Subject: Patrol robot for outdoor substations

Hello,

Our crews walk high-voltage yards every day to read gauges and look for hot joints. We want a wheeled inspection robot to do these rounds by itself. It carries a zoom camera and a thermal imager, sends pictures by radio, and follows mapped paths with nothing painted or buried. We expect to need 120 a year.

The paths limit it to 0.7 m wide, and it has to turn round on landings 1.6 m across. Under live parts it may never stand taller than 1.3 m, whatever the cameras are doing. It needs 110 mm of clearance under the body, ramps of 12 degrees and a patrol speed of 1 m/s. Two people lift it into a van, so please aim for 50 kg.

The cameras should look in every direction, from 25 degrees down to 50 degrees up, from at least 0.9 m above ground with a level view. A round takes up to six hours, in rain and dust, from -15 to +40 °C.

Our charging posts are already installed. Each has two upright contact plates, 44 mm apart between centres and 288 mm above ground, charging 32 V batteries with 480 W. The robot must reach them from 50 mm beyond its own outline, and its contacts must be dead when it is away from the post.

It must slow down for obstacles, and stop if it touches one in front or behind. It also needs an emergency stop to IEC 60204-1.

We will build it in our own sheet-metal and welding shop, which has a few machine tools. Mouldings can be bought in, but all tooling together must stay under €40,000. Two fitters assemble each machine without lifting gear. The works cost should be below €15,000, sensors included.

Regards,
Head of Equipment Procurement

# The design

**What the yard asks**

1. **Loads.** My estimate by group is chassis 37.8, drive wheels 6.4, casters 1.6, pan unit 3.7, head 5.0, bumpers 2.4 and charging slide 0.4, so 57 kg. That is over the 50 kg aim, but I size everything for it. On 12 degrees the slope pulls with 57 × 9.81 × sin 12° = 116 N.

**Turning on a 1.6 m landing**

2. **Two driven wheels in front, two casters behind.** The robot turns about the middle of its drive axle. Its farthest corner, on the rear bumper, sweeps 728 mm, a 1.46 m circle.
   - Steered wheels on the same 0.53 m wheelbase, at 40 degrees of lock, need over 2.1 m.
   - Four fixed wheels, evenly loaded, have to scrub: 0.7 × 559 N × 0.265 m = 104 N m, or about 35 N m a side. The chosen motor is rated at 28, so every turn on the spot would overload it.

3. **Wheel drives.** The tyres are 350 mm, so climbing needs 116 × 0.175 / 2 = 10.2 N m a wheel. A 200 W, 3,000 rpm motor with a 50:1 planetary reducer gives 0.64 × 50 × 0.88 = 28 N m and 1.10 m/s. Its brake holds 0.25 × 50 / 0.88 = 14 N m at the wheel. Each wheel carries about 200 N. Two 6204 bearings, 28 mm between centres, take it, the outer one with 200 × 47 / 28 = 336 N. Scrubbing sideways adds 0.7 × 200 × 175 / 28 = 875 N, against a static rating of about 6,500 N. One milled housing locates both the bearings and the reducer, so the rigid coupling between them runs true.

4. **Battery under the floor.** I estimate the centre of mass at 142 mm behind the axle at worst, and 375 mm high. The casters then lift at 9.81 × 142 / 375 = 3.7 m/s². If the power is cut at speed, the brakes give 2 × 14 / 0.175 / 57 = 2.8; brakes of 17 N m would give 3.4, too close to that limit. Lifting the 10.5 kg battery straight up to the electronics tray's height, by 227 mm, raises the centre by about 42 mm and drops the limit to 3.3, which would leave 0.5 in hand where the low pack leaves 0.9. The pack therefore hangs between axle and casters. Normal stops ramp at 0.8 m/s². Down the ramp that takes (57 × 0.8 + 116) × 0.175 / 2 = 14.1 N m a wheel, so the drivers' braking cap, now 17 and so too close as well, must come down to 15. The brakes must be tried down the ramp, where they still slow the robot by (2 × 14 / 0.175 − 116) / 57 = 0.77 m/s².

**Seeing everything below 1.3 m**

5. **Camera head in front, laser column behind.** A laser scanner finds the mapped path from the steelwork. Stacking the head on the scanner's column would reach 955 + 135 + 344 = 1,434 mm. Side by side, the tilt axis lies at 815 mm and the visor's tip peaks at 1,159. The level lenses are 1,019 mm up. The cost is that each gets in the other's view (see the check).

6. **Worm drives for pan and tilt.** Both axes use the same 40 W motor and 3:1 spur pair, each with a 60-tooth bronze wheel: 0.127 × 180 × 0.4 = 9 N m. If the head's whole 5 kg sat at lens height, tilt would need 5 × 9.81 × 0.204 × sin 57° = 8.4 N m. That is close, on an assumed efficiency and without wind or cold grease, so the head's true balance has to be worked out and the tilt tried at -15 °C. The worm's lead angle is 4.5 degrees, so I expect it to hold without a brake. A plain gear train would need one, at least for tilt.

7. **Endless pan.** The housing turns on two 6008 bearings round a hollow steel spindle, with a slip ring below. Tilt works from -30 to +55 degrees; pins in arc grooves stop it 2 degrees beyond.

**A body for rain, frost and a small tooling budget**

8. **Rotationally moulded HDPE shell, 3 mm.** An injection mould for a body 888 mm long would break the €40,000 limit, and hand-laid laminate costs labour on every shell. HDPE moves with heat: 605 mm × 35 K × 0.00015 = 3.2 mm at the farthest screw. The walls therefore slide on 8 mm sleeves in 15 mm slots, which allow 3.5 mm each way. Some grades reach 0.0002, or 4.2 mm, so the slots must grow to 17 mm unless the moulder proves a lower figure.

9. **Welded aluminium frame.** A 2 mm folded floor carries four cross rails and three portals of 20 × 20 × 1.5 tube, under a 4 mm top plate. Doublers of 6 mm spread the wheel loads. 

10. **Ventilated hood.** A fan draws filtered air through the floor and drives it out by the side grilles. Rain that enters leaves by ten floor drains. Pan housing and head are closed, with gaskets and breathers.

**Meeting the charging post and obstacles**

11. **Charging slide.** A push rod moves an insulating nylon carrier 150 mm. Its copper contacts end 71 mm behind the bumper and have 5 mm of spring travel. At 480 W they carry 15 A. An ideal diode keeps them dead away from the post.

12. **Sliding bumpers.** Both are as wide as the robot, 594 mm. At 494 mm the front one would leave the tyres 50 mm outside it on each side, and could not feel what they hit. Each has 20 mm of travel on two 12 mm shoulder bolts. Sonars first bring the robot down to 0.15 m/s. From there it stops in 0.15² / (2 × 0.8) = 14 mm, plus about 3 mm for switching. A pressed bumper blocks only motion towards it, so the robot can back away.

13. **Emergency stop.** A two-channel button drives a safety relay. Head motion and push rod are cut at once, and the wheels ramp down in 1.1 / 0.8 = 1.4 s. After 2 s the drive power drops and the brakes close.

**Making 120 a year**

- Sheet (5052): laser cut and bent. Corners are notched where bends meet.
- Tube (6063): sawn, bent for the hoops, and welded. Closed tubes get vent holes.
- Pan housing: a 6063 extrusion, milled. Its screw ribs run along the profile.
- Bar (aluminium, steel, copper): sawn, turned or milled; gear and worm teeth are cut afterwards.
- Springs: coiled wire; the wiper arm is cut from spring strip.
- Rims: cast A356, turned except for the windows, which have 2 degrees of draft.
- Shell, column cover and head shell: rotationally moulded, openings routed.
- Front panel, pedestal cap and visor: vacuum-formed ASA. Hatches: cut flat. Column pane: acrylic, bent warm.
- Pan covers: moulded ASA with 1.5 degrees of draft, small enough for a simple mould.
- Dock panel, contact carrier, face panel and other small intricate parts: printed PA12, with no tooling.
- Seals: cut foam and rubber. Boards: FR4.
- Bought: gearmotors, casters, tyres, bearings, worm wheels, slip ring, push rod, battery, electronics and sensors.

**Cables**

- Holes of 16 mm in the floor pass the plugs; split grommets then close round the leads.
- The charging leads roll in a loop between two glands.
- Head wiring rises through the slip ring, passes the hollow tilt shaft and runs up a covered channel in one arm, where two plugs part it.

**Assembly and service**

1. Weld the frame and fit its seals.
2. Bolt on the wheel drives, belly pan, casters and bumpers.
3. Fit charging slide, electronics and looms.
4. Lower the equipped shell; add scanner, column cover and wheels.
5. Build and run in the pan and tilt unit on the bench, then lower it through the pedestal. Four bolts from below hold it.
6. Raise the battery in its tray, then close the hatches.

Four screws and three plugs release the battery. Two side hatches reach the electronics, and the front panel covers the hand releases of the brakes.

**Check against the brief**

- Width: met, 594 mm of 700; turned sideways and tilted, the head reaches about 320 mm from the middle. Height: met, 1,159 mm of 1,300 at worst. Turning: met, 1.46 m of 1.6.
- Clearance under the body: met, 124 mm against 110, at the rear sonar's bracket.
- Mass: missed, about 57 kg against 50. Without the battery there are 57 − 10.5 = 46.5 kg to lift, but its four screws and three plugs are slow work at every van trip. Latches, and plugs that part as it drops, have to be worked out. The safety scanner named below comes on top, so the robot must be weighed.
- Assembly by two fitters: to be tested. The heaviest units they lift in, the battery and the pan and tilt unit, are about 11 kg each.
- Speed: met by calculation, 1.10 m/s against 1.
- Ramp: torque met, 28 against 10.2 N m. Grip to be tested; climbing needs a friction of about 0.39 with the head tilted back.
- Viewing height: met, 1,019 mm against 900.
- Viewing angles: missed towards the tail, where the column hides what lies more than about 7 degrees below level. Met elsewhere, -30 to +55 degrees against -25 to +50. Buyer: may low gauges astern be read from another stop?
- Six hours: to be tested. The 32 V, 40 Ah pack allows 1,280 / 6 = 213 W on average when warm, and less at -15 °C, where the round must be tried too.
- Rain and dust: to be tested.
- Temperature: to be tested. Lithium iron phosphate cells should not be charged below about 0 °C, so the pack locks charging there and first warms itself from the post. From -15 to +5 °C its 100 W heater needs about 10.5 × 1,000 × 20 / 100 = 2,100 s, or 35 minutes, plus losses. Braking down a ramp also feeds back up to (57 × 0.8 + 116) × 1.1 = 178 W before losses. A locked pack can't take what the electronics leave of it, and the model has no brake resistor yet; one has to be worked out, then tried with the pack cold.
- Charging post: reach met, 71 mm against 50; contact height and spacing met, 288 and 44 mm; contacts dead by circuit.
- Obstacles: missed for what the sonars miss and for what lies lower than the bumpers or above their hoops, to be tested elsewhere. What the sonars miss meets the bumper at full speed. A forward safety scanner for outdoor use must stop the robot sooner, from over 1.1² / (2 × 0.8) = 0.76 m; it adds cost, and its place above the front hoop has to be worked out. Hits on the bumpers' corners must be tried. The front bumper begins 132 mm above ground and the rear one 182, so neither feels a lower object that a tyre, a caster or the rear sonar's bracket meets. Their hoops end at 272 and 370 mm, so what hangs higher meets shell, head or column unfelt; touch strips there have to be worked out. The wheels must also stop when their motors' current jumps; how light a touch that feels has to be tried.
- Emergency stop: colour met, a red knob on a 60 mm yellow ring. IEC 60204-1 asks for red on yellow, which the white body alone would not give. The circuit is designed as category 1, to be tested.
- Cost and tooling: not costed; quotes must show both under €15,000 and €40,000 before release. Rotational moulding, printed small parts, folded sheet and one shared head drive serve both.

Other trade-offs: the scanner sees only about 130 degrees, to the rear. Whether that is enough to follow the mapped paths, and whether the pictures get through by radio, is open until tried in a live yard. The column's front wall stands only 11 mm before its mast, so that the raised head passes it with about 25 mm to spare; at 31 mm it would leave 5, and trap fingers. The worms' holding under vibration needs a test.

**Next**

1. Work out the battery's latches and parting plugs, the stop for low and overhanging objects, the brake resistor, and the forward safety scanner with its place; the model below has none of them.
2. Hold its release until all are in, the drivers' braking cap, the shell's slots and the head's balance are settled, the brakes are tried, the other open tests are passed and the buyer has answered on the view astern.

design.py (build123d, millimetres) builds the pieces and their assembly, and ends with product, the parts list, where each made piece names the folder of its shop programs. Its other words: bodies: what moves as one, the first standing still; joins: how the copies of a body hold; joints: a tree, each at 0 in the pose drawn; stops: copies that meet at the end of a range; couples: gears, screws, belts and cables; rolls: how it runs on the floor; springs: their two ends; cables: drawn only; order: each copy with the way it comes from, and how far; show: about six seconds of the product at work; along: threaded on before the wire is fixed; yearly: how many are made in a year; spec: the ratings, loads, sizes and flows of such a product; drives: what moves each axis; tools: tool points with their payload. Part 1 of 6:

FILE: design.py
"""Substation inspection robot: two driven wheels, two casters, a pan-tilt camera head and a laser column.

x is forward, y left and z up; the origin lies on the ground under the drive axle.
"""

import functools
import math

from build123d import *


# Axes
AXLE_Z, TYRE_W, TRACK = 175, 70, 524
CASTER_X, CASTER_Y, CASTER_R, TRAIL = -492, 170, 82, 40
PAN_X, TILT_Z = -62, 815
PAN, TILT, TILT_DOWN, TILT_UP = -42, 42, -30, 55
TILT_OVERRUN, TILT_MIDDLE = 2, (TILT_DOWN + TILT_UP) / 2  # the stops lie this far beyond the working range
SPOKE_ANGLE = 36
CHARGER_Z, CHARGER_STROKE = 288, 150
BUMPER_TRAVEL = 20

# Shell
SHELL_HALF, SHELL_WALL, SHELL_EDGE = 240, 3, 17
NOSE_X, TAIL_X, DECK_Z, SKIRT_Z, TAIL_SKIRT_Z, SKIRT_STEP_X = 290, -598, 603, 175, 204, -340
TAIL_NOTCH_HALF, TAIL_NOTCH_Z = 222, 223  # the rear bumper slides in under the wall
MOULD_FLOOR_Z = 146  # the closed moulding's floor, which is routed off
KNEE, BROW = (NOSE_X, 340), (97, DECK_Z)
SHELL_SIDE = [(TAIL_X, MOULD_FLOOR_Z), (NOSE_X, MOULD_FLOOR_Z), KNEE, BROW, (-305, DECK_Z), (TAIL_X, 365)]
BLOCK_HALF, BLOCK_Z, BLOCK_FOOT, BLOCK_BROW_X = 178, 560, (-594, 340), -567
BLOCK_SIDE = [BLOCK_FOOT, (-330, BLOCK_FOOT[1]), (-330, BLOCK_Z), (BLOCK_BROW_X, BLOCK_Z)]
BLOCK_GROOVES, GROOVE_L, GROOVE_W, GROOVE_DEPTH = [420 + 24 * k for k in range(5)], 280, 6, 1.5
PEDESTAL_X, PEDESTAL_L, PEDESTAL_W, PEDESTAL_R, PEDESTAL_Z = -57, 286, 180, 60, 637
SEAL_T, CAP_Z = 8, 676
CAP_FOOT = PEDESTAL_Z + SEAL_T - 1  # squeezes its seal by 1
CAP_SCREWS = [(PEDESTAL_X + x, y) for x in (-88, 88) for y in (-44, 44)]
ARCH_R, FLARE_Y = 182, 284
HATCH = [(-579, 252), (-280, 252), (-78, 424), (-78, 581), (-300, 581), (-579, 350)]
GASKET_T, GASKET_FITTED, THICK_GASKET_T, THICK_GASKET_FITTED, RIVET_NUT_D = 3, 2, 6, 4, 7  # foam is squeezed by a third
HATCH_R, HATCH_T, HATCH_LEDGE = 22, 3, 40
HATCH_SEAT = HATCH_T + GASKET_FITTED
HATCH_SCREWS = [(-310, 552), (-101, 557), (-108, 438), (-296, 280), (-562, 275), (-562, 341)]
PULL_AT, PULL_L, PULL_H = (-207, 503), 114, 24
GRILLE_AT, GRILLE_R, GRILLE_SLOTS, GRILLE_PITCH, GRILLE_W = (5, 478), 62, 8, 16, 4
SHELL_SCREWS = [(-564, 216), (-254, 216), (229, 196)]
SHELL_SLOT, SHELL_SLEEVE_D, SHELL_FLANGE, SHELL_FLOAT = (15, 8.5), 8, (15, 1), 0.5  # 35 K move the wall by 3 mm at most
SHELL_DATUM = (SHELL_SCREWS[1][0], BLOCK_Z)  # the roof rests on the frame, and the skirt grows away from here with heat
PANEL_HALF, PANEL_S, PANEL_OPENING = 172, (28, 282), (124, 50, 255)  # s runs up the front slope from the knee
PANEL_SCREWS = [(y, s) for y in (-141, 141) for s in (62, 248)]
SKIN = 3  # wall of the vacuum-formed covers
PORT_W, PORT_H, PORT_R = 76, 54, 5
PORT_COLLAR_L, PORT_WALL, PORT_SEAL_T, PORT_SEAL_W = 19, 2.5, 2, 4
DOCK_SCREWS = [(y, z) for y in (-95, 0, 95) for z in (245, 332)]
SONARS = [(-177, 284), (177, 284)]
STOP_AT, STOP_BOSS_D, STOP_BOSS_Z, STOP_SEAL_T = (80, 172), 56, 610, 2
STOP_Z = STOP_BOSS_Z + 0.8 * STOP_SEAL_T  # flat rubber is squeezed by a fifth
LAMP_Z, LAMP_D, LAMP_X = 623, 14, (82, 92)
MAIN_SWITCH_AT = (240, 300)  # on the left flank
WHIPS, WHIP_FOOT_H, WHIP_SEAL_T = [(-428, -150), (-428, 150)], 23, 2
WHIP_Z = BLOCK_Z + 0.8 * WHIP_SEAL_T
AERIAL_AT, AERIAL_LEAD_Z, LEDGE_SCREWS = (211, -254, 314), 293, [(208, 281), (234, 281)]

# Column
COLUMN_X, COLUMN_HALF, COLUMN_CORNER, COLUMN_TOP, COLUMN_WALL, HOOD_X, HOOD_Z = (-538, -412), 88, 14, 955, 2.5, -504, 755  # the front corners just clear the mast
COLUMN_FOOT_X, COLUMN_FOOT_HALF, COLUMN_FOOT_Z = (-555, -380), 100, 590
SLOT_Z, SLOT_END_X, SLOT_R, PANE_T, PANE_LAP = (855, 912), -520, 22, 2, 7
COLUMN_BANDS = [(803, 9, HOOD_X), (819, 9, HOOD_X), (921, 15, -426)]  # z, height, front end
COLUMN_GROOVES, COLUMN_GROOVE = (640, 662, 684), (70, 4, 1)  # length, width and depth: they are blind, and let no rain in
COLUMN_SCREWS, COLUMN_SMALL_SCREWS = [(-445, 892), (-445, 808)], [(-466, 700), (-445, 700), (-466, 659), (-445, 659), (-445, 640)]
COLUMN_WASHER = 19, 1.5
COLUMN_FRONT_SCREWS = [(y, z) for y in (-60, 60) for z in (786, 912)]
MAST_X, MAST_T, MAST_TOP = (-480, -426), 2, 930
MAST_OPENING = (-500, -392), 89
SCANNER_Z, SCANNER_SCREWS = 750, [(y, z) for y in (-36, 36) for z in (15, 85)]

# Bumpers
BUMPER_H, BUMPER_T, FASCIA_T, BUMPER_R, BUMPER_GAP = 35, 2, 2, 20, 8
FRONT_BUMPER_X, FRONT_BUMPER_HALF, FRONT_BUMPER_Z = (243, 340), 297, 167  # as wide as the wheels
REAR_BUMPER_X, REAR_BUMPER_HALF, REAR_BUMPER_Z = (-672, -586), 297, 217
HOOP_D, HOOP_WALL, HOOP_R, HOOP_HALF = 16, 2, 32, 149
FRONT_HOOP, REAR_HOOP = (324, 105), (-658, 153)  # x, height over the bumper
GUIDE_X, GUIDE_Y, GUIDE_T, GUIDE_Z, GUIDE_LOW, GUIDE_LAND, GUIDE_SCREWS = (115, 235), 110, 25, 201, 13, 12, (138, 193)
REAR_GUIDE_X, REAR_GUIDE_Y = CASTER_X + sum(GUIDE_SCREWS) / 2, 80  # the rear guides are turned round, with their screws astride the casters' rail
SHOULDER_D, SHOULDER_L, SHOULDER_HEAD, BUFFER_T = 12, 150, (18, 9), 7
FLAG_D, FLAG_T, FLAG_HUB, FLAG_HOLE, FLAG_BORE, FLAG_GROOVE = 39, 3, (24, 15), 12.3, 19, (20, 1.1)  # groove to DIN 472
FLAG_CLIP_Z = FLAG_T + SHOULDER_HEAD[1] + 0.1
LUG_X = GUIDE_X[1] + BUFFER_T + BUMPER_TRAVEL
SPRING_WIRE, SPRING_D, SPRING_POCKET, SPRING_FREE = 1.6, 17, 19, 56
SPRING_L = SPRING_POCKET + BUFFER_T + BUMPER_TRAVEL
GUIDE_WINDOW = GUIDE_X[0] + GUIDE_LAND, GUIDE_X[1] - SPRING_POCKET - GUIDE_LAND
BAR, BEAM_H, BEAM_L, GUIDE_SLOT, GUIDE_PAD_L = 20, 30, 540, (15, 12.1), 26
BUMPER_SWITCH_T, BUMPER_SWITCH_L, BUMPER_SWITCH_SCREWS = 6.4, 12, [(8, -4.75), (8, 4.75)]
REAR_SONAR_X, REAR_SONAR_Z, BRACKET_T = -574, 140, 2

# Frame
FLOOR_X, FLOOR_HALF, FLOOR_Z, FLOOR_T, FLOOR_LIP, FLOOR_END_LIP = (-580, 272), 220, 223, 2, 32, 16
FLOOR_TOP, GUARD_R, GUARD_T = FLOOR_Z + FLOOR_T, 232, 1
TUBE, TUBE_WALL, RAIL_L, POST_Y = 20, 1.5, 420, 140
PORTALS_X = (CASTER_X, -150, 48)
RAILS_X = (*PORTALS_X, -48)
RAIL_TOP, TOP_PLATE_T, TOP_PLATE_Z = FLOOR_TOP + TUBE, 4, BLOCK_Z - SHELL_WALL
BEAM_Z = TOP_PLATE_Z - TOP_PLATE_T - TUBE
TAB_L, TAB_Y = 46, SHELL_HALF - SHELL_WALL - 0.2
TRAY_RAIL_Z, TRAY_RAIL_T, MOUNT_H, TRAY_T = 350, 6, 15, 1.5
TRAY_X, TRAY_HALF, TRAY_Z = (-420, -220), 185, TRAY_RAIL_Z + MOUNT_H
TRAY_MOUNTS = [(x, y) for x in (-404, -236) for y in (-POST_Y, POST_Y)]
BATTERY_X, BATTERY_HALF, BATTERY_H, CRADLE_T = (-372, -92), 150, 80, 1.5  # low, and midway between the axle and the casters
BATTERY_Z = FLOOR_Z - THICK_GASKET_FITTED - BATTERY_H
BATTERY_SCREWS, BATTERY_FEET = [(x, y) for x in (-340, -124) for y in (-165, 165)], [(x, y) for x in (-332, -132) for y in (-110, 110)]
FLOOR_WINDOWS = [((-350, -262), 125), ((-246, -172), 60)]  # x, half width; the battery closes them
DRAIN_L, DRAIN_W = 12, GRILLE_W
DRAINS = [(x, s * y) for s in (-1, 1) for x, y in ((252, 200), (0, 140), (-100, 200), (-300, 200), (-562, 170))]  # in every bay that the cross rails make
BELLY_X, BELLY_HALF, BELLY_Z, BELLY_T = 48, 154, 136, 1
BELLY_SCREWS = [(x, y) for x in (-68, 68) for y in (-135, 135)]
DOUBLER_T, DOUBLER_Y, STRINGER_X, STRINGER_H = 6, (166, 214), (58, 210), 12
MOTOR_LEAD_Y, BRAKE_LEAD_Y, RELEASE_Y, ENCODER_LEAD_Y, GROMMET_D = 84, 54, 32, 12, 16
SWITCH_LEAD, REAR_SWITCH_LEAD, SONAR_LEAD = (145, 84), (-468, 50), (-515, -52)
RELEASE_D, RELEASE_L, RELEASE_SWITCH, RELEASE_LEAD_X = 6, 110, (14, 31), 22  # the middle of the switch's top, beside and over the axle
FAN_AT, FILTER_T, FAN_SCREWS = (150, 0), 10, [(x, y) for x in (-35.75, 35.75) for y in (-35.75, 35.75)]  # 80 mm fan, holes 71.5 apart
CASTER_BOLTS = [(x, y) for x in (-40, 40) for y in (-30, 30)]  # standard 100 x 85 caster plate
CASTER_PAD_T, ARCH_SEAL_R, ARCH_SEAL_H = 5, (220, 232), 18.5
SKIRT_SEAL_H, SKIRT_SEAL_END = 12, 208
SPEAKER_PLATE_T, SPEAKER_EARS = 4, [(0, -50), (0, 50)]

# Bought electrical units: length, width, height, and the tapped holes underneath
UNITS = {
    "Computer": (150, 116, 52, (60, 45)),
    "Radio bridge": (80, 104, 30, (30, 42)),
    "Motion controller": (104, 80, 28, (42, 30)),
    "Servo driver": (112, 72, 34, (46, 26)),
    "Main fuse": (56, 30, 26, (20, 0)),
    "Main switch": (50, 50, 40, (17, 0)),
    "Contactor": (56, 42, 50, (22, 0)),
    "Safety relay": (100, 24, 75, (22, 0)),
    "Charge guard": (70, 44, 24, (27, 0)),
    "Minus bar": (90, 24, 20, (38, 0)),
    "Remote receiver": (60, 40, 20, (22, 0)),
    "Video server": (56, 110, 24, (0, 42)),
    "Zoom camera": (110, 60, 71, (35, 0)),
    "Thermal imager": (90, 62, 71, (28, 0)),
}
TRAY_UNITS = {"Computer": [(-320, 0)], "Motion controller": [(-320, -120)]}
FLOOR_UNITS = {"Servo driver": [(150, -168), (150, 168)], "Contactor": [(238, 60)], "Remote receiver": [(238, -62)],
               "Main fuse": [(-205, 95)], "Minus bar": [(-210, -95)], "Charge guard": [(-205, 190)], "Radio bridge": [(-414, -78)], "Safety relay": [(-385, 196)]}
HEAD_UNITS = {"Video server": [(-84, 0)], "Zoom camera": [(66, -56)], "Thermal imager": [(72, 56)]}
BOARD_T, STANDOFF_H = 1.6, 10
POWER_BOARD_AT, POWER_BOARD, POWER_BOARD_HOLES = (-320, 125), (140, 100), [(x, y) for x in (-65, 65) for y in (-45, 45)]
POWER_PLUGS = {"battery": (58, 24), "contactor": (60, 4), "safety relay": (60, -20), "controller": (36, -42), "right driver": (-30, -42), "left driver": (8, -42),
               "bumper 1": (46, -28), "bumper 2": (33, -28), "bumper 3": (20, -28), "bumper 4": (7, -28),
               "head": (14, 42), "computer": (-14, -40), "scanner": (-54, -20), "fan": (-54, 20)}
HEAD_BOARD, HEAD_BOARD_HOLES, HEAD_BOARD_SUPPORTS = (72, 130), [(x, y) for x in (-24, 24) for y in (-22, 22)], [(-5, 58), (5, -58)]
HEAD_PLUGS = {"slip ring": (29, 0), "pan motor": (14, 58), "tilt motor": (-16, -58), "pan home": (-16, 58), "tilt home": (16, -58), "head": (-29, 0)}

# Wheel drive: z runs outward along the axle from the robot's middle
RIM_Z, RIM_R, BEAD_R, WELL_R, SPOKES = (232, 292), 133, 127, 122, 5  # 10 inch bead seat
RIM_FACE_Z, RIM_BACK_Z, RIM_HUB_R, SPOKE_ROOT, SPOKE_TIP = 284, 276, 50, 30, 48
RIM_BOLT_R, SPIGOT_D, HUB_CAP_D, HUB_CAP_Z, HUB_CAP_SCREW_R = 29, 40, 92, 297, 39
GEARHEAD_Z, GEARHEAD_PILOT, GEARHEAD_BOLT_R, GEARHEAD_SHAFT, DRIVE_RATIO = 158, 50, 35, 14, 50  # 60 mm planetary flange
AXLE_D, WHEEL_BEARING_D, WHEEL_BEARING_W, WHEEL_BEARINGS = 20, 47, 14, (208, 236)  # 6204
AXLE_BLOCK_HALF, AXLE_BLOCK_END, AXLE_NOSE_D, AXLE_NOSE_END = 32, 212, 60, 258
AXLE_BOLTS = [(x, z) for x in (-24, 24) for z in (180, 202)]
HUB_Z, SHAFT_Z, SLEEVE_Z, COLLAR_Z = (250, 282), (184, 281), (161.3, 204.8), 205
AXLE_KEYS = {"coupling": (5, 18, 194.5), "hub": (6, 22, 267)}  # width, length, middle
SLEEVE_D, SLEEVE_SLIT, SLEEVE_SEAT, SLEEVE_SCREWS = 36, 3, 5.5, [(-11.5, 173), (-11.5, 194)]
AXLE_POCKET = (-17.5, 17.5), (166, 204)  # a driver reaches the sleeve's screws through it

# Charging slide
BED_X, BED_W, BED_T = (-573, -104), 30, 6
BED_Z = RAIL_TOP + BED_T
SLIDE_RAIL_X, SLIDE_RAIL_SCREWS, CARRIAGE_X, CARRIAGE_H = (-572, -373), (-558, -508, -458, -433), -398, 13  # 12 mm miniature rail
CARRIAGE_SCREWS = [(CARRIAGE_X + x, y) for x in (-10, 10) for y in (-10, 10)]
CARRIER_X, CARRIER_W, CARRIER_H, CARRIER_FLOOR, CARRIER_WALL, CARRIER_OPEN_X = (-582, -376), 70, 48, 5, 2.5, -422
CONTACT_Y, CONTACT_D, CONTACT_T, CONTACT_STEM, CONTACT_STROKE = 22, 20, 6, 8, 5
CONTACT_X, CONTACT_POCKET, BUSH_D, BUSH_L = CARRIER_X[0] - CONTACT_STROKE, 13, 10, 12  # x of the head's back
CONTACT_L = CONTACT_STROKE + CONTACT_POCKET + BUSH_L
CONTACT_WIRE, CONTACT_SPRING_D, CONTACT_SPRING_L, CONTACT_SPRING_FREE = 1, 11, CONTACT_STROKE + CONTACT_POCKET - 1, 22
ANCHOR_X, EYE_T, HOME_AT = -116, 10, (CARRIAGE_X + 10, 29)  # the home switch faces the carriage's steel body, clear of its plastic end cap
GLAND_Y, GLAND_D, GLAND_L, GLAND_THREAD_L, EAR_T, EAR_HALF, LOOP_X = (50, 112), 20, 22, 8, 3, 17, -307  # the moving and the fixed gland, and the crest of the loop between them
GLAND_LEADS = {"black": (6, 0, -3.2), "red": (6, 0, 3.2), "grey": (3, -4.6, 0)}  # diameter, and place in the gland's insert

# Pan and tilt unit: x forward, y across, z from the ground
BASE_D, BASE_Z, BASE_BOLT_R, RISER_D, RISER_BORE = 140, (680, 693), 47.5, 108, 80
HOUSING_Z, HOUSING_HALF, HOUSING_X, HOUSING_WALL, HOUSING_FLOOR, HOUSING_ROOF = (722, 918), 80, (68, 40), 6, 8, 4
SEAT_SLOPE = math.degrees(math.atan((HOUSING_X[0] - HOUSING_X[1]) / (HOUSING_Z[1] - HOUSING_Z[0])))
COVER_L, COVER_CREST, COVER_WALL = 198, [(0, 6), (80, 36), (198, 8)], 2.5  # along the seat, and height over it
COVER_SCREWS, COVER_SEAT_T, COVER_STOP_D = [(y, s) for y in (-72, 72) for s in (22, 176)], 4, 7.5
SPINDLE_D, SPINDLE_Z, SPINDLE_BOLT_R, SPINDLE_THREAD, SLIP_RING_R = 40, (676, 774), 27, 35, 17.5
PAN_BEARING_D, PAN_BEARING_W, PAN_BEARINGS = 68, 15, (707, 730)  # 6008
LOCK_WASHER_T, LOCK_TAB_W, LOCK_TAB_R, LOCK_GROOVE_R, LOCK_GROOVE_L = 1.25, 6, 15, 14.75, 14  # MB7 to DIN 5406, and its groove in the spindle
RING_FLANGE_T, RING_STUB_D, RING_STUB_L = 2.5, 8, 9  # 22 mm capsule slip ring
RING_TUBE_D, RING_TUBE_BORE, RING_TUBE_Z, RING_SQUARE_L = 11, RING_STUB_D + 0.4, (SPINDLE_Z[0] + 1, 787), 10
RING_DRIVER_Z, RING_DRIVER_T, RING_DRIVER_HALF, RING_DRIVER_PLAY, RING_DRIVER_ARM, RING_DRIVER_EAR = 783, 1, 10, 0.5, (788, 797), 5
NECK_D, HUB_PILOT_D, PAN_HUB_Z, PAN_HUB_BOLT_R = 82, 76, (695, 748), 45.5
WORM_MODULE, WORM_D, WHEEL_TEETH, WHEEL_W, WORM_L = 1.25, 16, 60, 10, 30
LEAD_ANGLE = math.degrees(math.asin(WORM_MODULE / WORM_D))
WORM_LEAD = math.pi * WORM_MODULE / math.cos(math.radians(LEAD_ANGLE))
WORM_OFFSET, WORM_H, WHEEL_R, WORM_BACKLASH = 45.625, 29, 39.1, 0.04
SPUR_MODULE, PINION_TEETH, GEAR_TEETH, SPUR_BACKLASH, GEAR_X = 0.8, 22, 66, 0.06, (-44.5, -36.5)
MOTOR_H = WORM_H + SPUR_MODULE * (PINION_TEETH + GEAR_TEETH) / 2
CHEEK_X, CHEEK_HALF, FOOT_X, PAN_FOOT_Y, TILT_FOOT_Y = (21, 32), 12, 26.5, 6.5, -5.5
GEAR_HOLE_D, GEAR_HOLE_R, GEAR_HOLES = 11, 16, 6
RETAINER_SCREWS, MOTOR_BOLT_R, SET_SCREW_X, GEAR_HUB_END, JOURNAL_D = [(0, -13.5), (0, 13.5)], 14, -48.5, -52, 8.007
WORM_SEAT_D, RETAINER_T, MOTOR_D, MOTOR_L, ENCODER_D, ENCODER_L = 19.03, 3, 35, 70, 32, 8
HOME_SWITCH_R, HOME_SWITCH_H, HOME_SWITCH_SCREWS, INDEX_R, MAGNET = 56, WORM_H - 6.5, [(0, -6), (0, 6)], 32, (3, 4)
TILT_SHAFT_D, TILT_SHAFT_HALF, TILT_BEARING_Y, TILT_CAP_PILOT, TILT_CAP_BOLT_R = 25, 98.8, 66, 55, 32.5
TILT_BEARING_D, TILT_BEARING_W = 47, 12  # 6005
TILT_BEARING, TILT_BEARING_END = (TILT_SHAFT_D, TILT_BEARING_D, TILT_BEARING_W), TILT_BEARING_Y + TILT_BEARING_W
TILT_SEAT_Y, TILT_SHOULDER_Y, TILT_CAP_D, TILT_SHOULDER_D, TILT_HUB_L = 79, 80, 76, 28, 13
TILT_HUB_D, TILT_WAIST, TILT_SET_SCREW_L = 40, (-58, 14), 8
STOP_PIN_D, STOP_PIN_R, STOP_PIN_DEPTH, STOP_PIN_PRESS, STOP_GROOVE_W = 6, 27, 5, 0.02, 6.5
CORD, CORD_GROOVE, CAP_GROOVE_Y, HUB_GROOVE_Z, PAN_BREATHER = 1.5, (2, 1.15), 75.5, 725, (-45, 56)  # static O-rings: width and depth of their grooves
TILT_WHEEL_Y = HOUSING_HALF - HOUSING_WALL - WORM_H
PAN_WHEEL_Z = HOUSING_Z[0] + HOUSING_FLOOR + WORM_H
TILT_KEY_L, ARM_KEY_L, PAN_KEY_L, CABLE_SLOT_Y = 20, 12, 12, -38
CABLE_WAY_D, CABLE_SEAL_L, CABLE_X = 14, 8, 1.8
PLUG_W, PLUG_L, NECK_PLUG_X, NECK_PLUG_Z, RING_PLUG_X, RING_PLUG_Z = 8, 34, 9, 66, -34, 830

# Head: x along the line of sight, y across, z up from the tilt axis
ARM_Y, ARM_T, ARM_R, ARM_TOP_HALF, ARM_WEB, ARM_COVER_T = 87, 12, 46, 60, 3, 1
ARM_COVER_SCREWS = [(-52, 110), (52, 110), (-26, -24), (26, -24)]
ARM_SLIT, ARM_SLIT_END, ARM_CLAMP, ARM_CLAMP_SEAT, ARM_CLAMP_THREAD = 3, 30, [(-34, ARM_T / 2)], 14, 13
HEAD_Z, PLATFORM_T, PLATFORM_SCREWS, HEAD_WALL = 143, 10, (-38, 38), 2.5
HEAD_ROWS = [(-165, 129, 272), (-90, 137, 277), (0, 140, 280), (85, 138, 278), (152, 128, 273)]  # x, half width, top
HEAD_BACK_X, FACE_X, HEAD_TAIL = HEAD_ROWS[0][0], HEAD_ROWS[-1][0], (-196, 116, 168, 252)
HEAD_BOLTS, HEAD_FRONT_BOLTS = [(x, y) for x in (-42, 42) for y in (-18, 18)], [(x, s * y) for s in (-1, 1) for x, y in ((108, 78), (78, 78), (78, 48))]
HEAD_BACK_SCREWS = [(y, z) for y in (-106, 106) for z in (184, 238)]
HATCHWAY_HALF, HATCHWAY_Z = 91, (158, 250)
CAMERA_SPACER, SPACER_D, CAMERA_PLATE_T, BREATHER_AT = 17, 10, 6, (-95, -88)
CAMERA_PLATE_Z = HEAD_Z + HEAD_WALL + CAMERA_SPACER
POD_Y, POD_Z, POD_R, POD_X, POD_BORE = 184, 206, 38, (-104, 64), 48
LENS_Y, LENS_Z, WINDOW_D, WINDOW_T, FACE_T, EYE_Z = 56, 204, 74, 3, 5, 244
WIPER_Z, WIPER_PARK, WIPER_SWEEP = 204, 20, (-15, 58)
WIPER_BOSSES = [(-7, 234), (7, 234)]
WIPER_T, WIPER_HUB_Z, WIPER_BEND_X, WIPER_BEND, WIPER_PRESET = 0.5, 8, 12, 4, 4  # free, the arm is bent further by the preset, in degrees
VISOR_Z, VISOR_T, VISOR_SEAT, VISOR_SCREWS = 290, 2.5, 277, [(x, y) for x in (-88, 100) for y in (-70, 70)]

SIDES = (-1, 1)  # right, left
PITCH = {2.5: 0.45, 3: 0.5, 4: 0.7, 5: 0.8, 6: 1, 8: 1.25, 10: 1.5}
CLEAR = {2.5: 2.9, 3: 3.4, 4: 4.5, 5: 5.5, 6: 6.6, 8: 9}
CUT, KEEP = Mode.SUBTRACT, Mode.INTERSECT
LOW = (Align.CENTER, Align.CENTER, Align.MIN)
MIDDLE = ((0, 0),)
ACROSS = Plane.XZ  # sketches in x and z; its normal points to the right, -y
AHEAD = Plane.YZ  # sketches in y and z; its normal points forward
SLOPE = Plane((KNEE[0], 0, KNEE[1]), (0, 1, 0), (BROW[1] - KNEE[1], 0, KNEE[0] - BROW[0]))
COVER_SEAT = Plane((HOUSING_X[0], 0, HOUSING_Z[0]), (0, 1, 0), (math.cos(math.radians(SEAT_SLOPE)), 0, math.sin(math.radians(SEAT_SLOPE))))


# ---------------------------------------------------------------- Features


def ring_of(radius, count, start=0):
    return [(radius * math.cos(a), radius * math.sin(a)) for a in (math.radians(start + 360 * k / count) for k in range(count))]


def shifted(points, by):
    return [(x + by[0], y + by[1]) for x, y in points]


def both(half):
    return -half, half


def unit_holes(name):
    x, y = UNITS[name][3]
    return sorted({(i * x, j * y) for i in SIDES for j in SIDES})


def unit_screws(units):
    return [p for name, places in units.items() for at in places for p in shifted(unit_holes(name), at)]


def brick(x, y, z, mode=Mode.ADD, radius=0, plane=Plane.XY):
    """A block between the given ends; radius rounds the edges that run along z."""
    extrude(outline([(x[0], y[0]), (x[1], y[0]), (x[1], y[1]), (x[0], y[1])], radius, plane.offset(min(z))), abs(z[1] - z[0]), dir=plane.z_dir, mode=mode)


def rod(d, z0, z1, at=MIDDLE, plane=Plane.XY, mode=Mode.ADD):
    with Locations(*[plane.location * Pos(x, y, min(z0, z1)) for x, y in at]):
        Cylinder(d / 2, abs(z1 - z0), align=LOW, mode=mode)


def bore(d, z0, z1, at=MIDDLE, plane=Plane.XY):
    rod(d, z0, z1, at, plane, CUT)


def cone(d0, d1, z0, z1, at=MIDDLE, plane=Plane.XY, mode=CUT):
    """A countersink, lead-in or taper, d0 across at z0 and d1 at z1."""
    (z0, d0), (z1, d1) = sorted([(z0, d0), (z1, d1)])
    with Locations(*[plane.location * Pos(x, y, z0) for x, y in at]):
        Cone(d0 / 2, d1 / 2, z1 - z0, align=LOW, mode=mode)


def tapped(m, z0, z1, at=MIDDLE, plane=Plane.XY):
    """A blind thread from z0 to z1, drilled three pitches deeper."""
    bore(m, z0, z1, at, plane)
    bore(m - PITCH[m], z1, z1 + math.copysign(3 * PITCH[m], z1 - z0), at, plane)


def outline(points, radius=0, plane=Plane.XY, inset=0):
    """A polygon with rounded corners; a third number on a point is that corner's own radius."""
    flat = [p[:2] for p in points]
    if sum(a[0] * b[1] - b[0] * a[1] for a, b in zip(flat, flat[1:] + flat[:1])) < 0:
        flat.reverse()
    with BuildSketch(plane) as s:
        Polygon(*flat, align=None)
        for r in sorted({p[2] if len(p) > 2 else radius for p in points} - {0}):
            fillet([s.vertices().sort_by_distance((*p[:2], 0))[0] for p in points if (p[2] if len(p) > 2 else radius) == r], r)
        if inset:
            offset(amount=-inset)
    return s.sketch


def turned(*points, plane=Plane.XY, mode=Mode.ADD):
    """Revolves a profile of (diameter, z) about z; a third number chamfers that corner."""
    corners = []
    for before, p, after in zip(points[-1:] + points[:-1], points, points[1:] + points[:1]):
        here = Vector(p[0] / 2, p[1])
        corners += [here + (Vector(q[0] / 2, q[1]) - here).normalized() * p[2] for q in (before, after)] if len(p) > 2 else [here]
    section = outline([(c.X, c.Y) for c in corners], plane=Plane(plane.origin, plane.x_dir, -plane.y_dir))
    revolve(section, Axis(plane.origin, plane.z_dir), mode=mode)


def slot(length, width, z0, z1, at=(0, 0), plane=Plane.XY, angle=0, mode=CUT):
    with BuildSketch(plane.offset(min(z0, z1))) as s:
        with Locations(at):
            SlotOverall(length, width, rotation=angle)
    extrude(s.sketch, abs(z1 - z0), mode=mode)


def folded(points, t, radius, z0, z1, plane=Plane.XY):
    """Sheet of thickness t to the left of a line of points, bent at the given inner radius."""
    line = [Vector(*p) for p in points]
    ways = [(b - a).normalized() for a, b in zip(line, line[1:])]
    right, left = [], []
    for p, a, b in zip(line, ways[:1] + ways, ways + ways[-1:]):
        turn, q = a.cross(b).Z, p + Vector(-a.Y - b.Y, a.X + b.X) * (t / (1 + a.dot(b)))
        right.append((p.X, p.Y, radius + t * (turn > 0) if abs(turn) > 0.01 else 0))
        left.append((q.X, q.Y, radius + t * (turn < 0) if abs(turn) > 0.01 else 0))
    extrude(outline(right + left[::-1], plane=plane.offset(z0)), z1 - z0, dir=plane.z_dir)


KEY_SEAT = {5: (3, 2.3, 5), 6: (3.5, 2.8, 6), 8: (4, 3.3, 7)}  # DIN 6885: depth in the shaft, depth in the hub, height


def key_seat(shaft, width, length, middle):
    """A closed keyseat on the shaft's +x side."""
    slot(length, width, shaft / 2 - KEY_SEAT[width][0], shaft, (0, middle), AHEAD, 90)


def keyway(shaft, width, z0, z1):
    brick((0, shaft / 2 + KEY_SEAT[width][1]), both(width / 2), (z0, z1), CUT)


def gear_outline(module, teeth, backlash, z=0, helix=0):
    """Involute teeth of 20 degrees at height z; at z = 0 one tooth stands on +x."""
    lean = math.radians(helix)
    pitch, pressure = module * teeth / 2 / math.cos(lean), math.atan(math.tan(math.radians(20)) / math.cos(lean))
    base, root, tip = pitch * math.cos(pressure), pitch - 1.25 * module, pitch + module
    involute = lambda a: math.tan(a) - a
    half = lambda r: math.pi / 2 / teeth - backlash / 2 / pitch + involute(pressure) - involute(math.acos(min(base / r, 1)))
    point = lambda r, a: (r * math.cos(a), r * math.sin(a), z)
    edges, step = [], 2 * math.pi / teeth
    for k in range(teeth):
        a = k * step + z * math.tan(lean) / pitch
        up, down = ([point(r, a + way * half(r)) for r in (root, pitch, tip)] for way in SIDES)
        edges += [Edge.make_three_point_arc(*up), Edge.make_line(up[2], down[2]), Edge.make_three_point_arc(*down[::-1]), Edge.make_line(down[0], point(root, a + step - half(root)))]
    return Face(Wire(edges))


# ---------------------------------------------------------------- Shell and what is fixed to it


def creases(part, where):
    """The sharp edges of a body whose middles pass the test."""
    normals = {}
    for face in part.faces():
        for edge in face.edges():
            if where(edge @ 0.5):
                normals.setdefault(edge, []).append(face.normal_at(edge @ 0.5))
    return [edge for edge, n in normals.items() if len(n) == 2 and n[0].dot(n[1]) < 0.999]


def pedestal_plan(z, grow=0):
    x, y = PEDESTAL_L / 2 + grow, PEDESTAL_W / 2 + grow
    return outline(shifted([(-x, -y), (x, -y), (x, y), (-x, y)], (PEDESTAL_X, 0)), PEDESTAL_R + grow, Plane.XY.offset(z))


@functools.cache
def shell_form(inset=0):
    """The closed body as it leaves the mould; with an inset, the room inside it."""
    with BuildPart() as hull:
        extrude(outline([(*p, 20 if p[1] == MOULD_FLOOR_Z else 36) for p in SHELL_SIDE], plane=ACROSS, inset=inset), SHELL_HALF - inset, both=True)
        fillet(hull.edges().group_by(Axis.Y)[0] + hull.edges().group_by(Axis.Y)[-1], SHELL_EDGE - inset)
    with BuildPart() as block:
        extrude(outline(BLOCK_SIDE, 18, ACROSS, inset), BLOCK_HALF - inset, both=True)
        fillet(block.edges().group_by(Axis.Y)[0] + block.edges().group_by(Axis.Y)[-1], 16 - inset)
    with BuildPart() as seat:  # the hatch's seat; its wall slopes so that the powder lies evenly
        extrude(outline(HATCH, HATCH_R, ACROSS.offset(SHELL_HALF - HATCH_SEAT - inset), -12.5 - inset / 4), 20)
        floor = seat.faces().sort_by(Axis.Y)[-1]
        chamfer(floor.edges(), 12, 7, reference=floor)
    with BuildPart() as flare:
        with BuildSketch(Plane.XY.offset(AXLE_Z)):
            add(outline([(-60, 215), (236, 215), (236, 237), (214, 241, 20), (190, FLARE_Y), (-60, FLARE_Y)], 6, inset=inset))
            split(bisect_by=Plane.YZ)
        revolve(axis=Axis((0, 0, AXLE_Z), (0, 1, 0)))
        split(bisect_by=Plane.XY.offset(MOULD_FLOOR_Z + 12 + inset))
    with BuildPart() as pedestal:
        loft([pedestal_plan(570, 14 - inset), pedestal_plan(PEDESTAL_Z - inset, -inset * 0.8)])
        fillet(pedestal.edges().group_by(Axis.Z)[-1], 8 - inset)
    with BuildPart() as boss:  # a level seat for the stop button; the moulding shrinks by more than its height, and so leaves the mould
        cone(STOP_BOSS_D + 10 - 2 * inset, STOP_BOSS_D - 1.8 * inset, DECK_Z - 30, STOP_BOSS_Z - inset, [STOP_AT], mode=Mode.ADD)
        fillet(boss.edges().group_by(Axis.Z)[-1], 4 - inset)
    with BuildPart() as form:
        add([hull.part, block.part, pedestal.part])
        fillet(creases(form.part, lambda p: 565 < p.Z < PEDESTAL_Z - 10 and p.X > -230), 10 + inset)
        fillet(creases(form.part, lambda p: p.X < -300), 6 + inset)
        add([flare.part, flare.part.mirror(ACROSS), boss.part])
        fillet(creases(form.part, lambda p: math.dist((p.X, p.Y), STOP_AT) < STOP_BOSS_D / 2 + 6), 2 + inset)
        add([seat.part, seat.part.mirror(ACROSS)], mode=CUT)
    return form.part


def grille_slots():
    """Length and middle of each slot of the round grille."""
    heights = [(k - (GRILLE_SLOTS - 1) / 2) * GRILLE_PITCH for k in range(GRILLE_SLOTS)]
    return [(2 * round(math.sqrt(GRILLE_R**2 - h**2)), (GRILLE_AT[0], GRILLE_AT[1] + h)) for h in heights]


def hatch_opening(plane=Plane.XY, grow=0):
    return outline(HATCH, HATCH_LEDGE + 12, plane, HATCH_LEDGE - grow)


def panel_opening():
    half, low, high = PANEL_OPENING
    return outline([(-half, low), (half, low), (half, high), (-half, high)], 15, SLOPE)


def mast_opening():
    (back, front), half = MAST_OPENING
    return outline([(back, -half), (front, -half), (front, half), (back, half)], 6.5, Plane.XY.offset(BLOCK_Z))


def port_outline(plane, grow=0):
    """The charging port, in the rear wall's y and z."""
    y, z = PORT_W / 2 + grow, PORT_H / 2 + grow
    return outline(shifted([(-y, -z), (y, -z), (y, z), (-y, z)], (0, CHARGER_Z)), PORT_R + grow, plane)


def charging_port():
    return port_outline(AHEAD.offset(TAIL_X), PORT_WALL + 0.5)


def tail_notch():
    half = TAIL_NOTCH_HALF
    return outline([(-half, MOULD_FLOOR_Z), (half, MOULD_FLOOR_Z), (half, TAIL_NOTCH_Z), (-half, TAIL_NOTCH_Z)], 8, AHEAD.offset(TAIL_X))


def stop_hole():
    """For a 22 mm control device to IEC 60947-5-1, with its 3.2 mm notch."""
    with BuildSketch(Plane((*STOP_AT, STOP_BOSS_Z))) as s:
        Circle(22.3 / 2)
        SlotOverall(13, 3.2, align=(Align.MIN, Align.CENTER))
    return s.sketch


def block_back(z):
    """x of the rear block's leaning back at height z."""
    return BLOCK_FOOT[0] + (BLOCK_BROW_X - BLOCK_FOOT[0]) * (z - BLOCK_FOOT[1]) / (BLOCK_Z - BLOCK_FOOT[1])


SKIRT_LINE = [(TAIL_X - 20, TAIL_SKIRT_Z, 0), (SKIRT_STEP_X, TAIL_SKIRT_Z, 26), (SKIRT_STEP_X + 12, SKIRT_Z, 0), (NOSE_X + 20, SKIRT_Z, 0)]
UNDER_SKIRT = [*SKIRT_LINE, (NOSE_X + 20, 100, 0), (TAIL_X - 20, 100, 0)]


def skirt_slot_angle(point):
    return math.degrees(math.atan2(SHELL_DATUM[1] - point[1], SHELL_DATUM[0] - point[0]))


def make_shell():
    with BuildPart() as p:
        add(shell_form())
        add(shell_form(SHELL_WALL), mode=CUT)
        with BuildSketch(ACROSS):  # through both sides: skirt line, wheel arch, hatch opening, grille, screw holes
            add(outline(UNDER_SKIRT))
            add(hatch_opening())
            with Locations((0, AXLE_Z)):
                Circle(ARCH_R)
            for length, middle in grille_slots():
                with Locations(middle):
                    SlotOverall(length, GRILLE_W)
            with Locations(*HATCH_SCREWS):
                Circle(RIVET_NUT_D / 2)
            for point in SHELL_SCREWS:
                with Locations(point):
                    SlotOverall(*SHELL_SLOT, rotation=skirt_slot_angle(point))
        extrude(amount=FLARE_Y + 10, both=True, mode=CUT)
        bore(CLEAR[4], SHELL_HALF - 10, SHELL_HALF + 1, LEDGE_SCREWS, ACROSS)
        bore(10, SHELL_HALF - 10, SHELL_HALF + 1, [(AERIAL_AT[0], AERIAL_LEAD_Z)], ACROSS)  # aerial lead
        bore(21, 10 - SHELL_HALF, -SHELL_HALF - 1, [MAIN_SWITCH_AT], ACROSS)
        bore(CLEAR[4], 10 - SHELL_HALF, -SHELL_HALF - 1, shifted(unit_holes("Main switch"), MAIN_SWITCH_AT), ACROSS)
        bore(LAMP_D, *LAMP_X, [(0, LAMP_Z)], AHEAD)
        for opening in (panel_opening(), mast_opening(), charging_port(), tail_notch(), stop_hole()):
            extrude(opening, 10, both=True, mode=CUT)
        bore(RIVET_NUT_D, -10, 1, PANEL_SCREWS, SLOPE)
        bore(RISER_D + 6, DECK_Z + 10, PEDESTAL_Z + 1, [(PAN_X, 0)])
        bore(CLEAR[4], DECK_Z + 10, PEDESTAL_Z + 1, CAP_SCREWS)
        bore(12.5, BLOCK_Z - 10, BLOCK_Z + 1, WHIPS)
        bore(18.5, NOSE_X - 10, NOSE_X + 1, SONARS, AHEAD)
        bore(5, TAIL_X - 1, TAIL_X + 10, DOCK_SCREWS, AHEAD)
        for z in BLOCK_GROOVES:
            slot(GROOVE_L, GROOVE_W, TAIL_X - 1, block_back(z) + GROOVE_DEPTH, (0, z), AHEAD)
    return p.part


def make_shell_sleeve():
    """Takes the screw's clamp to the frame's tab, so that the shell's wall slides under the flange with heat."""
    (flange, t), length = SHELL_FLANGE, SHELL_HALF + SHELL_FLOAT - TAB_Y
    with BuildPart() as p:
        turned((CLEAR[5], -length), (SHELL_SLEEVE_D, -length, 0.3), (SHELL_SLEEVE_D, 0), (flange, 0), (flange, t, 0.3), (CLEAR[5], t))
    return p.part


def make_hatch():
    with BuildPart() as p:
        extrude(outline(HATCH, HATCH_R), HATCH_T)
        brick(*[(c - s / 2, c + s / 2) for c, s in zip(PULL_AT, (PULL_L, PULL_H))], (0, HATCH_T), CUT, 3)
        bore(CLEAR[5], 0, HATCH_T, HATCH_SCREWS)
    return p.part


def make_hatch_gasket():
    with BuildPart() as p:
        extrude(outline(HATCH, HATCH_R, inset=2), GASKET_T)
        extrude(hatch_opening(grow=1), GASKET_T, mode=CUT)
        bore(10.5, 0, GASKET_T, HATCH_SCREWS)
    return p.part


def make_hatch_pull():
    """The cup behind the hatch's oblong opening."""
    with BuildPart() as p:
        brick(both(PULL_L / 2 + 10), both(PULL_H / 2 + 10), (-2, 0), radius=6)
        brick(both(PULL_L / 2 + 2), both(PULL_H / 2 + 2), (-12, 0), radius=5)
        brick(both(PULL_L / 2), both(PULL_H / 2), (-10, 0), CUT, 3)
    return p.part


def panel_plan(z, inset=0):
    low, high = PANEL_S
    return outline([(-PANEL_HALF, low), (PANEL_HALF, low), (PANEL_HALF, high), (-PANEL_HALF, high)], 28, Plane.XY.offset(z), inset)


def panel_form():
    """The front panel's top: a flange, a raised field with a rib, a label recess and four dishes for its screws."""
    rib = lambda z, inset: outline([(-112, PANEL_S[0] + 24), (112, PANEL_S[0] + 24), (68, PANEL_S[1] - 24), (-68, PANEL_S[1] - 24)], 22, Plane.XY.offset(z), inset)
    label = lambda z, inset: outline([(-56, 178), (56, 178), (56, 212), (-56, 212)], 9, Plane.XY.offset(z), inset)
    with BuildPart() as p:
        extrude(panel_plan(-10, -20), 10 + SKIN)
        loft([panel_plan(SKIN, 6), panel_plan(SKIN + 4, 14)])
        loft([rib(SKIN + 4, 0), rib(SKIN + 8, 9)])
        loft([label(SKIN + 5, 6), label(SKIN + 8, 0)], mode=CUT)
        cone(13, 27, SKIN, SKIN + 4.01, PANEL_SCREWS)
    return p.part


def make_front_panel():
    with BuildPart() as p:
        add(panel_form())
        add(Pos(0, 0, -SKIN) * panel_form(), mode=CUT)
        extrude(panel_plan(-1), 20, mode=KEEP)
        bore(CLEAR[5], 0, SKIN, PANEL_SCREWS)
    return p.part


def make_panel_gasket():
    with BuildPart() as p:
        extrude(panel_plan(0, 3), GASKET_T)
        brick(both(PANEL_OPENING[0] + 1), (PANEL_OPENING[1] - 1, PANEL_OPENING[2] + 1), (0, GASKET_T), CUT, 15)
        bore(10.5, 0, GASKET_T, PANEL_SCREWS)
    return p.part


def make_dock_panel():
    """The framed plate round the charging port, in the rear wall's y and z; z points rearward."""
    level = Plane.XY.offset
    with BuildPart() as p:
        brick(both(110), (230, 347), (0, 7), radius=8)
        chamfer(p.edges().group_by(Axis.Z)[-1], 2)
        brick(both(102), (238, 339), (4, 7), CUT, 3)
        brick(both(PORT_W / 2 + 8), (CHARGER_Z - PORT_H / 2 - 8, CHARGER_Z + PORT_H / 2 + 8), (4, 7), radius=8)
        extrude(port_outline(level(0), 11), GASKET_FITTED, mode=CUT)  # the gasket's seat
        extrude(port_outline(level(-PORT_COLLAR_L), PORT_WALL), PORT_COLLAR_L + GASKET_FITTED)  # the collar reaches in to the parked carrier
        extrude(port_outline(level(2 - PORT_COLLAR_L)), PORT_COLLAR_L + 5, mode=CUT)
        extrude(port_outline(level(-PORT_COLLAR_L), -1), 2, mode=CUT)  # its inner rim carries the seal, and turns water outward
        bore(CLEAR[4], 0, 7, DOCK_SCREWS)
    return p.part


def port_frame(inner, outer, t):
    with BuildPart() as p:
        extrude(port_outline(Plane.XY, outer), t)
        extrude(port_outline(Plane.XY, inner), t, mode=CUT)
    return p.part


def make_dock_gasket():
    return port_frame(PORT_WALL + 1, 10.5, GASKET_T)


def make_port_seal():
    """A lip that wipes the contact carrier all round, parked or out."""
    return port_frame(-PORT_SEAL_W, PORT_WALL, PORT_SEAL_T)


def make_cap_seal():
    with BuildPart() as p:
        extrude(pedestal_plan(0, 1), SEAL_T)
        extrude(pedestal_plan(0, -14), SEAL_T, mode=CUT)
    return p.part


def cap_form(inset=0, below=0):
    taper = 10 / (CAP_Z - CAP_FOOT)
    plan = lambda z: pedestal_plan(z, taper * (CAP_FOOT - z) - inset * math.hypot(1, taper))
    with BuildPart() as p:
        loft([plan(CAP_FOOT - below), plan(CAP_Z - inset)])
        fillet(p.edges().group_by(Axis.Z)[-1], 16 - inset)
    return p.part


def make_pedestal_cap():
    with BuildPart() as p:
        add(cap_form())
        add(cap_form(SKIN, 1), mode=CUT)
        bore(RISER_D + 4, CAP_FOOT, CAP_Z, [(PAN_X, 0)])
    return p.part


def make_base_gasket():
    """Closes the cap's opening under the pan base."""
    return sleeve(RISER_D + 6, BASE_D - 4, THICK_GASKET_T)


def make_cap_boss():
    """Bonded under the cap; its screw comes up through the shell."""
    with BuildPart() as p:
        rod(16, PEDESTAL_Z, CAP_Z - SKIN)
        bore(3.3, PEDESTAL_Z, PEDESTAL_Z + 16)
    return p.part


def make_aerial_ledge():
    x, y, z = AERIAL_AT
    side = lambda out, inset: outline([(194, z), (229, z), (260, 276), (260, 240), (226, 240), (194, 290)], 7, ACROSS.offset(out), inset)
    with BuildPart() as p:
        extrude(side(SHELL_HALF, 0), 27)
        fillet(p.edges().group_by(Axis.Y)[0], 4)
        extrude(outline([(-SHELL_HALF - 3, 236), (-SHELL_HALF - 29, 274), (-SHELL_HALF - 29, 236)], plane=AHEAD.offset(180)), 100, dir=(1, 0, 0), mode=CUT)
        extrude(outline([(226, 296), (254, 274), (254, 262), (218, 262), (208, 272)], 2, ACROSS.offset(SHELL_HALF)), 20, mode=CUT)
        rod(11, SHELL_HALF, SHELL_HALF + 21, LEDGE_SCREWS[1:], ACROSS)
        bore(15.3, z - 10, z, [(x, y)])  # takes the aerial's bonded bush
        bore(12, z - 27, z, [(x, y)])
        bore(10, SHELL_HALF, -y, [(x, AERIAL_LEAD_Z)], ACROSS)
        bore(3.3, SHELL_HALF, SHELL_HALF + 14, LEDGE_SCREWS, ACROSS)
    return p.part


# ---------------------------------------------------------------- Column


def hood_plan(z, inset=0):
    """Round at the back."""
    half = COLUMN_HALF - inset
    with BuildSketch(Plane.XY.offset(z)) as s:
        add(outline([(HOOD_X, -half, 0), (COLUMN_X[1] - inset, -half), (COLUMN_X[1] - inset, half), (HOOD_X, half, 0)], COLUMN_CORNER - inset))
        with Locations((HOOD_X, 0)):
            Circle(half)
    return s.sketch


def column_plan(z, inset=0):
    (back, front), half = COLUMN_X, COLUMN_HALF
    return outline([(back, -half, 36), (front, -half), (front, half), (back, half, 36)], COLUMN_CORNER, Plane.XY.offset(z), inset)


def chin_blend(inset):
    """The wall keeps its thickness round the corner under the hood."""
    with BuildPart() as p:
        loft([column_plan(HOOD_Z + inset - 1.5, inset), column_plan(HOOD_Z + inset + 1, 0)])
        extrude(hood_plan(HOOD_Z, inset + 0.2), 10, mode=KEEP)
    return p.part

@functools.cache
def column_form(inset=0):
    """The closed body as it leaves the mould; with an inset, the room inside it."""
    back, corner, foot_z = COLUMN_X[0], 24 - inset, BLOCK_Z - 9
    with BuildPart() as foot:
        brick((COLUMN_FOOT_X[0] + inset, COLUMN_FOOT_X[1] - inset), both(COLUMN_FOOT_HALF - inset), (foot_z + inset, COLUMN_FOOT_Z - inset), radius=corner)
        fillet(foot.edges().filter_by(Plane.XY), 7 - inset)
        extrude(column_plan(COLUMN_FOOT_Z - 10, inset), HOOD_Z + 50 - COLUMN_FOOT_Z)
        fillet(creases(foot.part, lambda p: p.Z < COLUMN_FOOT_Z + 1), 2 + inset)
    with BuildPart() as bands:
        for z, height, end in COLUMN_BANDS:
            with BuildPart():
                extrude(hood_plan(z - 1 + 0.41 * inset, inset - 2), height + 2 - 0.82 * inset)
                chamfer(edges().filter_by(Plane.XY), 3)
                split(bisect_by=AHEAD.offset(end + 4), keep=Keep.BOTTOM)
                for s in SIDES:  # they run out into the flanks
                    split(bisect_by=Plane((end - 4, s * COLUMN_HALF, z), z_dir=(0.3, s, 0)).offset(-inset), keep=Keep.BOTTOM)
    with BuildPart() as p:
        extrude(hood_plan(HOOD_Z + inset, inset), COLUMN_TOP - HOOD_Z - 2 * inset)
        fillet(p.edges().group_by(Axis.Z)[-1], 12 - inset)
        extrude(outline([(back + inset / 5, HOOD_Z + inset), (back - 60, HOOD_Z + 26 + 1.1 * inset), (back - 60, HOOD_Z)], plane=ACROSS), 100, both=True, mode=CUT)  # its chin
        extrude(outline([(-440, COLUMN_TOP + 1 - inset), (-380, COLUMN_TOP - 16 - inset), (-380, COLUMN_TOP + 1)], plane=ACROSS), 100, both=True, mode=CUT)  # its brow
        add([foot.part, bands.part])
        if inset:
            add(chin_blend(inset))
    return p.part


def column_slot():
    return outline([(x, z) for x, z in zip((HOOD_X - 130, SLOT_END_X, SLOT_END_X, HOOD_X - 130), sorted(SLOT_Z * 2))], SLOT_R, ACROSS)


def make_column_cover():
    with BuildPart() as p:
        add(column_form())
        add(column_form(COLUMN_WALL), mode=CUT)
        split(bisect_by=Plane.XY.offset(BLOCK_Z + THICK_GASKET_FITTED))
        extrude(column_slot(), 100, both=True, mode=CUT)
        for z in COLUMN_GROOVES:
            slot(*COLUMN_GROOVE[:2], COLUMN_X[0] - 1, COLUMN_X[0] + COLUMN_GROOVE[2], (0, z), AHEAD)
        bore(CLEAR[4], COLUMN_X[1] - 5, COLUMN_X[1] + 1, COLUMN_FRONT_SCREWS, AHEAD)
        bore(CLEAR[4], -100, 100, COLUMN_SCREWS, ACROSS)
        bore(CLEAR[3], -100, 100, COLUMN_SMALL_SCREWS, ACROSS)
    return p.part


def make_column_pane():
    """Dark to the eye and clear to the scanner's infrared; bonded behind the hood's slot."""
    radius, half = COLUMN_HALF - COLUMN_WALL - 0.15, math.radians(83)
    apex, end = HOOD_X - radius / math.cos(half), (HOOD_X - radius * math.cos(half) + 3 * math.sin(half), radius * math.sin(half) + 3 * math.cos(half))
    with BuildPart() as p:
        folded([end, (apex, 0), (end[0], -end[1])], PANE_T, radius - PANE_T, SLOT_Z[0] - PANE_LAP, SLOT_Z[1] + PANE_LAP)
    return p.part


def make_column_gasket():
    back, front = COLUMN_FOOT_X
    with BuildPart() as p:
        brick((back - 1, front + 1), both(COLUMN_FOOT_HALF + 1), (0, THICK_GASKET_T), radius=25)
        brick((back + 10, front - 10), both(COLUMN_FOOT_HALF - 10), (0, THICK_GASKET_T), CUT, 14)
    return p.part


def make_mast():
    """A channel, open to the rear, welded to the top plate; it carries the scanner and the cover."""
    (back, front), half = MAST_X, COLUMN_HALF - COLUMN_WALL - 0.25
    with BuildPart() as p:
        folded([(back, -half), (front, -half), (front, half), (back, half)], MAST_T, MAST_T, TOP_PLATE_Z, MAST_TOP)
        bore(CLEAR[5], front - MAST_T, front, shifted(SCANNER_SCREWS, (0, SCANNER_Z)), AHEAD)
        for z in ((582, 742), (856, 900)):
            brick(both(66), z, (front - MAST_T, front), CUT, 15, AHEAD)
        bore(3.3, -half, half, COLUMN_SCREWS, ACROSS)
        bore(2.3, -half, half, COLUMN_SMALL_SCREWS, ACROSS)
    return p.part


def make_mast_stud():
    """Welded to the mast's web; takes a screw through the cover's front."""
    length = COLUMN_X[1] - COLUMN_WALL - 0.5 - MAST_X[1]
    with BuildPart() as p:
        rod(10, 0, length)
        bore(3.3, 0, length)
    return p.part


# ---------------------------------------------------------------- Frame

AXLE_BOLT_POINTS = [(x, s * z) for s in SIDES for x, z in AXLE_BOLTS]
CASTER_BOLT_POINTS = [p for s in SIDES for p in shifted(CASTER_BOLTS, (CASTER_X, s * CASTER_Y))]
GUIDE_SCREW_POINTS = [(x, s * GUIDE_Y) for s in SIDES for x in GUIDE_SCREWS] + [(REAR_GUIDE_X - x, s * REAR_GUIDE_Y) for s in SIDES for x in GUIDE_SCREWS]
GUIDE_PAD_HOLE = [((GUIDE_SCREWS[1] - GUIDE_SCREWS[0]) / 2, 0)]
RISER_BOLTS = ring_of(BASE_BOLT_R, 4, 45)
SWITCH_SCREWS = [(-4, 0), (6, 0)]
BED_SCREWS = [(x, 0) for x in SLIDE_RAIL_SCREWS] + shifted([(y, x) for x, y in SWITCH_SCREWS], HOME_AT)
POST_VENT = [(0, 45)]
RELEASE_LEADS = [(-s * RELEASE_LEAD_X, s * RELEASE_Y) for s in SIDES]
FLOOR_GROMMETS = [(x, s * y) for s in SIDES for x, y in (SWITCH_LEAD, REAR_SWITCH_LEAD, (0, MOTOR_LEAD_Y), (0, BRAKE_LEAD_Y), (0, RELEASE_Y), (0, ENCODER_LEAD_Y))] + [*RELEASE_LEADS, SONAR_LEAD]


def make_floor():
    """A tray, whose four lips carry the seals against the shell; its corner notches are filled with sealant."""
    (back, front), notch = FLOOR_X, 2 * FLOOR_T + 1
    with BuildPart() as p:
        folded([(-FLOOR_HALF, FLOOR_LIP), (-FLOOR_HALF, 0), (FLOOR_HALF, 0), (FLOOR_HALF, FLOOR_LIP)], FLOOR_T, FLOOR_T, back + notch, front - notch, AHEAD)
        folded([(back, FLOOR_END_LIP), (back, 0), (front, 0), (front, FLOOR_END_LIP)], FLOOR_T, FLOOR_T, *both(FLOOR_HALF - notch), ACROSS)
        bore(CLEAR[6], 0, FLOOR_T, AXLE_BOLT_POINTS + GUIDE_SCREW_POINTS)
        bore(CLEAR[8], 0, FLOOR_T, CASTER_BOLT_POINTS)
        bore(CLEAR[4], 0, FLOOR_T, unit_screws(FLOOR_UNITS) + shifted(FAN_SCREWS, FAN_AT))
        bore(3.3, 0, FLOOR_T, BELLY_SCREWS)
        bore(8.7, 0, FLOOR_T, BATTERY_SCREWS)
        bore(GROMMET_D, 0, FLOOR_T, FLOOR_GROMMETS)  # each passes its lead's plug
        for x, half in FLOOR_WINDOWS:
            brick(x, both(half), (0, FLOOR_T), CUT, 12)
        for point in DRAINS:  # they let out the rain that blows in by the grilles
            slot(DRAIN_L, DRAIN_W, 0, FLOOR_T, point, angle=90)
        for k in range(-3, 4):  # the fan's inlet
            slot(2 * round(math.sqrt(37**2 - (10 * k) ** 2)), 6, 0, FLOOR_T, (FAN_AT[0], FAN_AT[1] + 10 * k))
    return p.part


def make_splash_guard():
    """The inner wall of a wheel arch, on the floor's lip."""
    with BuildPart() as p:
        rod(2 * GUARD_R, 0, GUARD_T)
        brick(both(GUARD_R - 7), (FLOOR_Z + 2 * FLOOR_T - AXLE_Z, GUARD_R), (0, GUARD_T), KEEP)
    return p.part


def make_axle_doubler():
    """Welded between two cross rails, so that the wheel's load does not bend the floor."""
    half = PORTALS_X[2] - TUBE / 2
    with BuildPart() as p:
        brick(both(half), DOUBLER_Y, (0, DOUBLER_T), radius=2)
        bore(CLEAR[6], 0, DOUBLER_T, AXLE_BOLTS)
    return p.part


def make_stringer():
    """Takes a knock on the front bumper back to the cross rail."""
    with BuildPart() as p:
        brick(STRINGER_X, both(BAR / 2), (0, STRINGER_H))
        bore(CLEAR[6], 0, STRINGER_H, [(x, 0) for x in GUIDE_SCREWS])
    return p.part


def box_tube(length, height=TUBE):
    with BuildPart() as p:
        brick(both(TUBE / 2), both(height / 2), (0, length))
        brick(both(TUBE / 2 - TUBE_WALL), both(height / 2 - TUBE_WALL), (0, length), CUT)
    return p.part
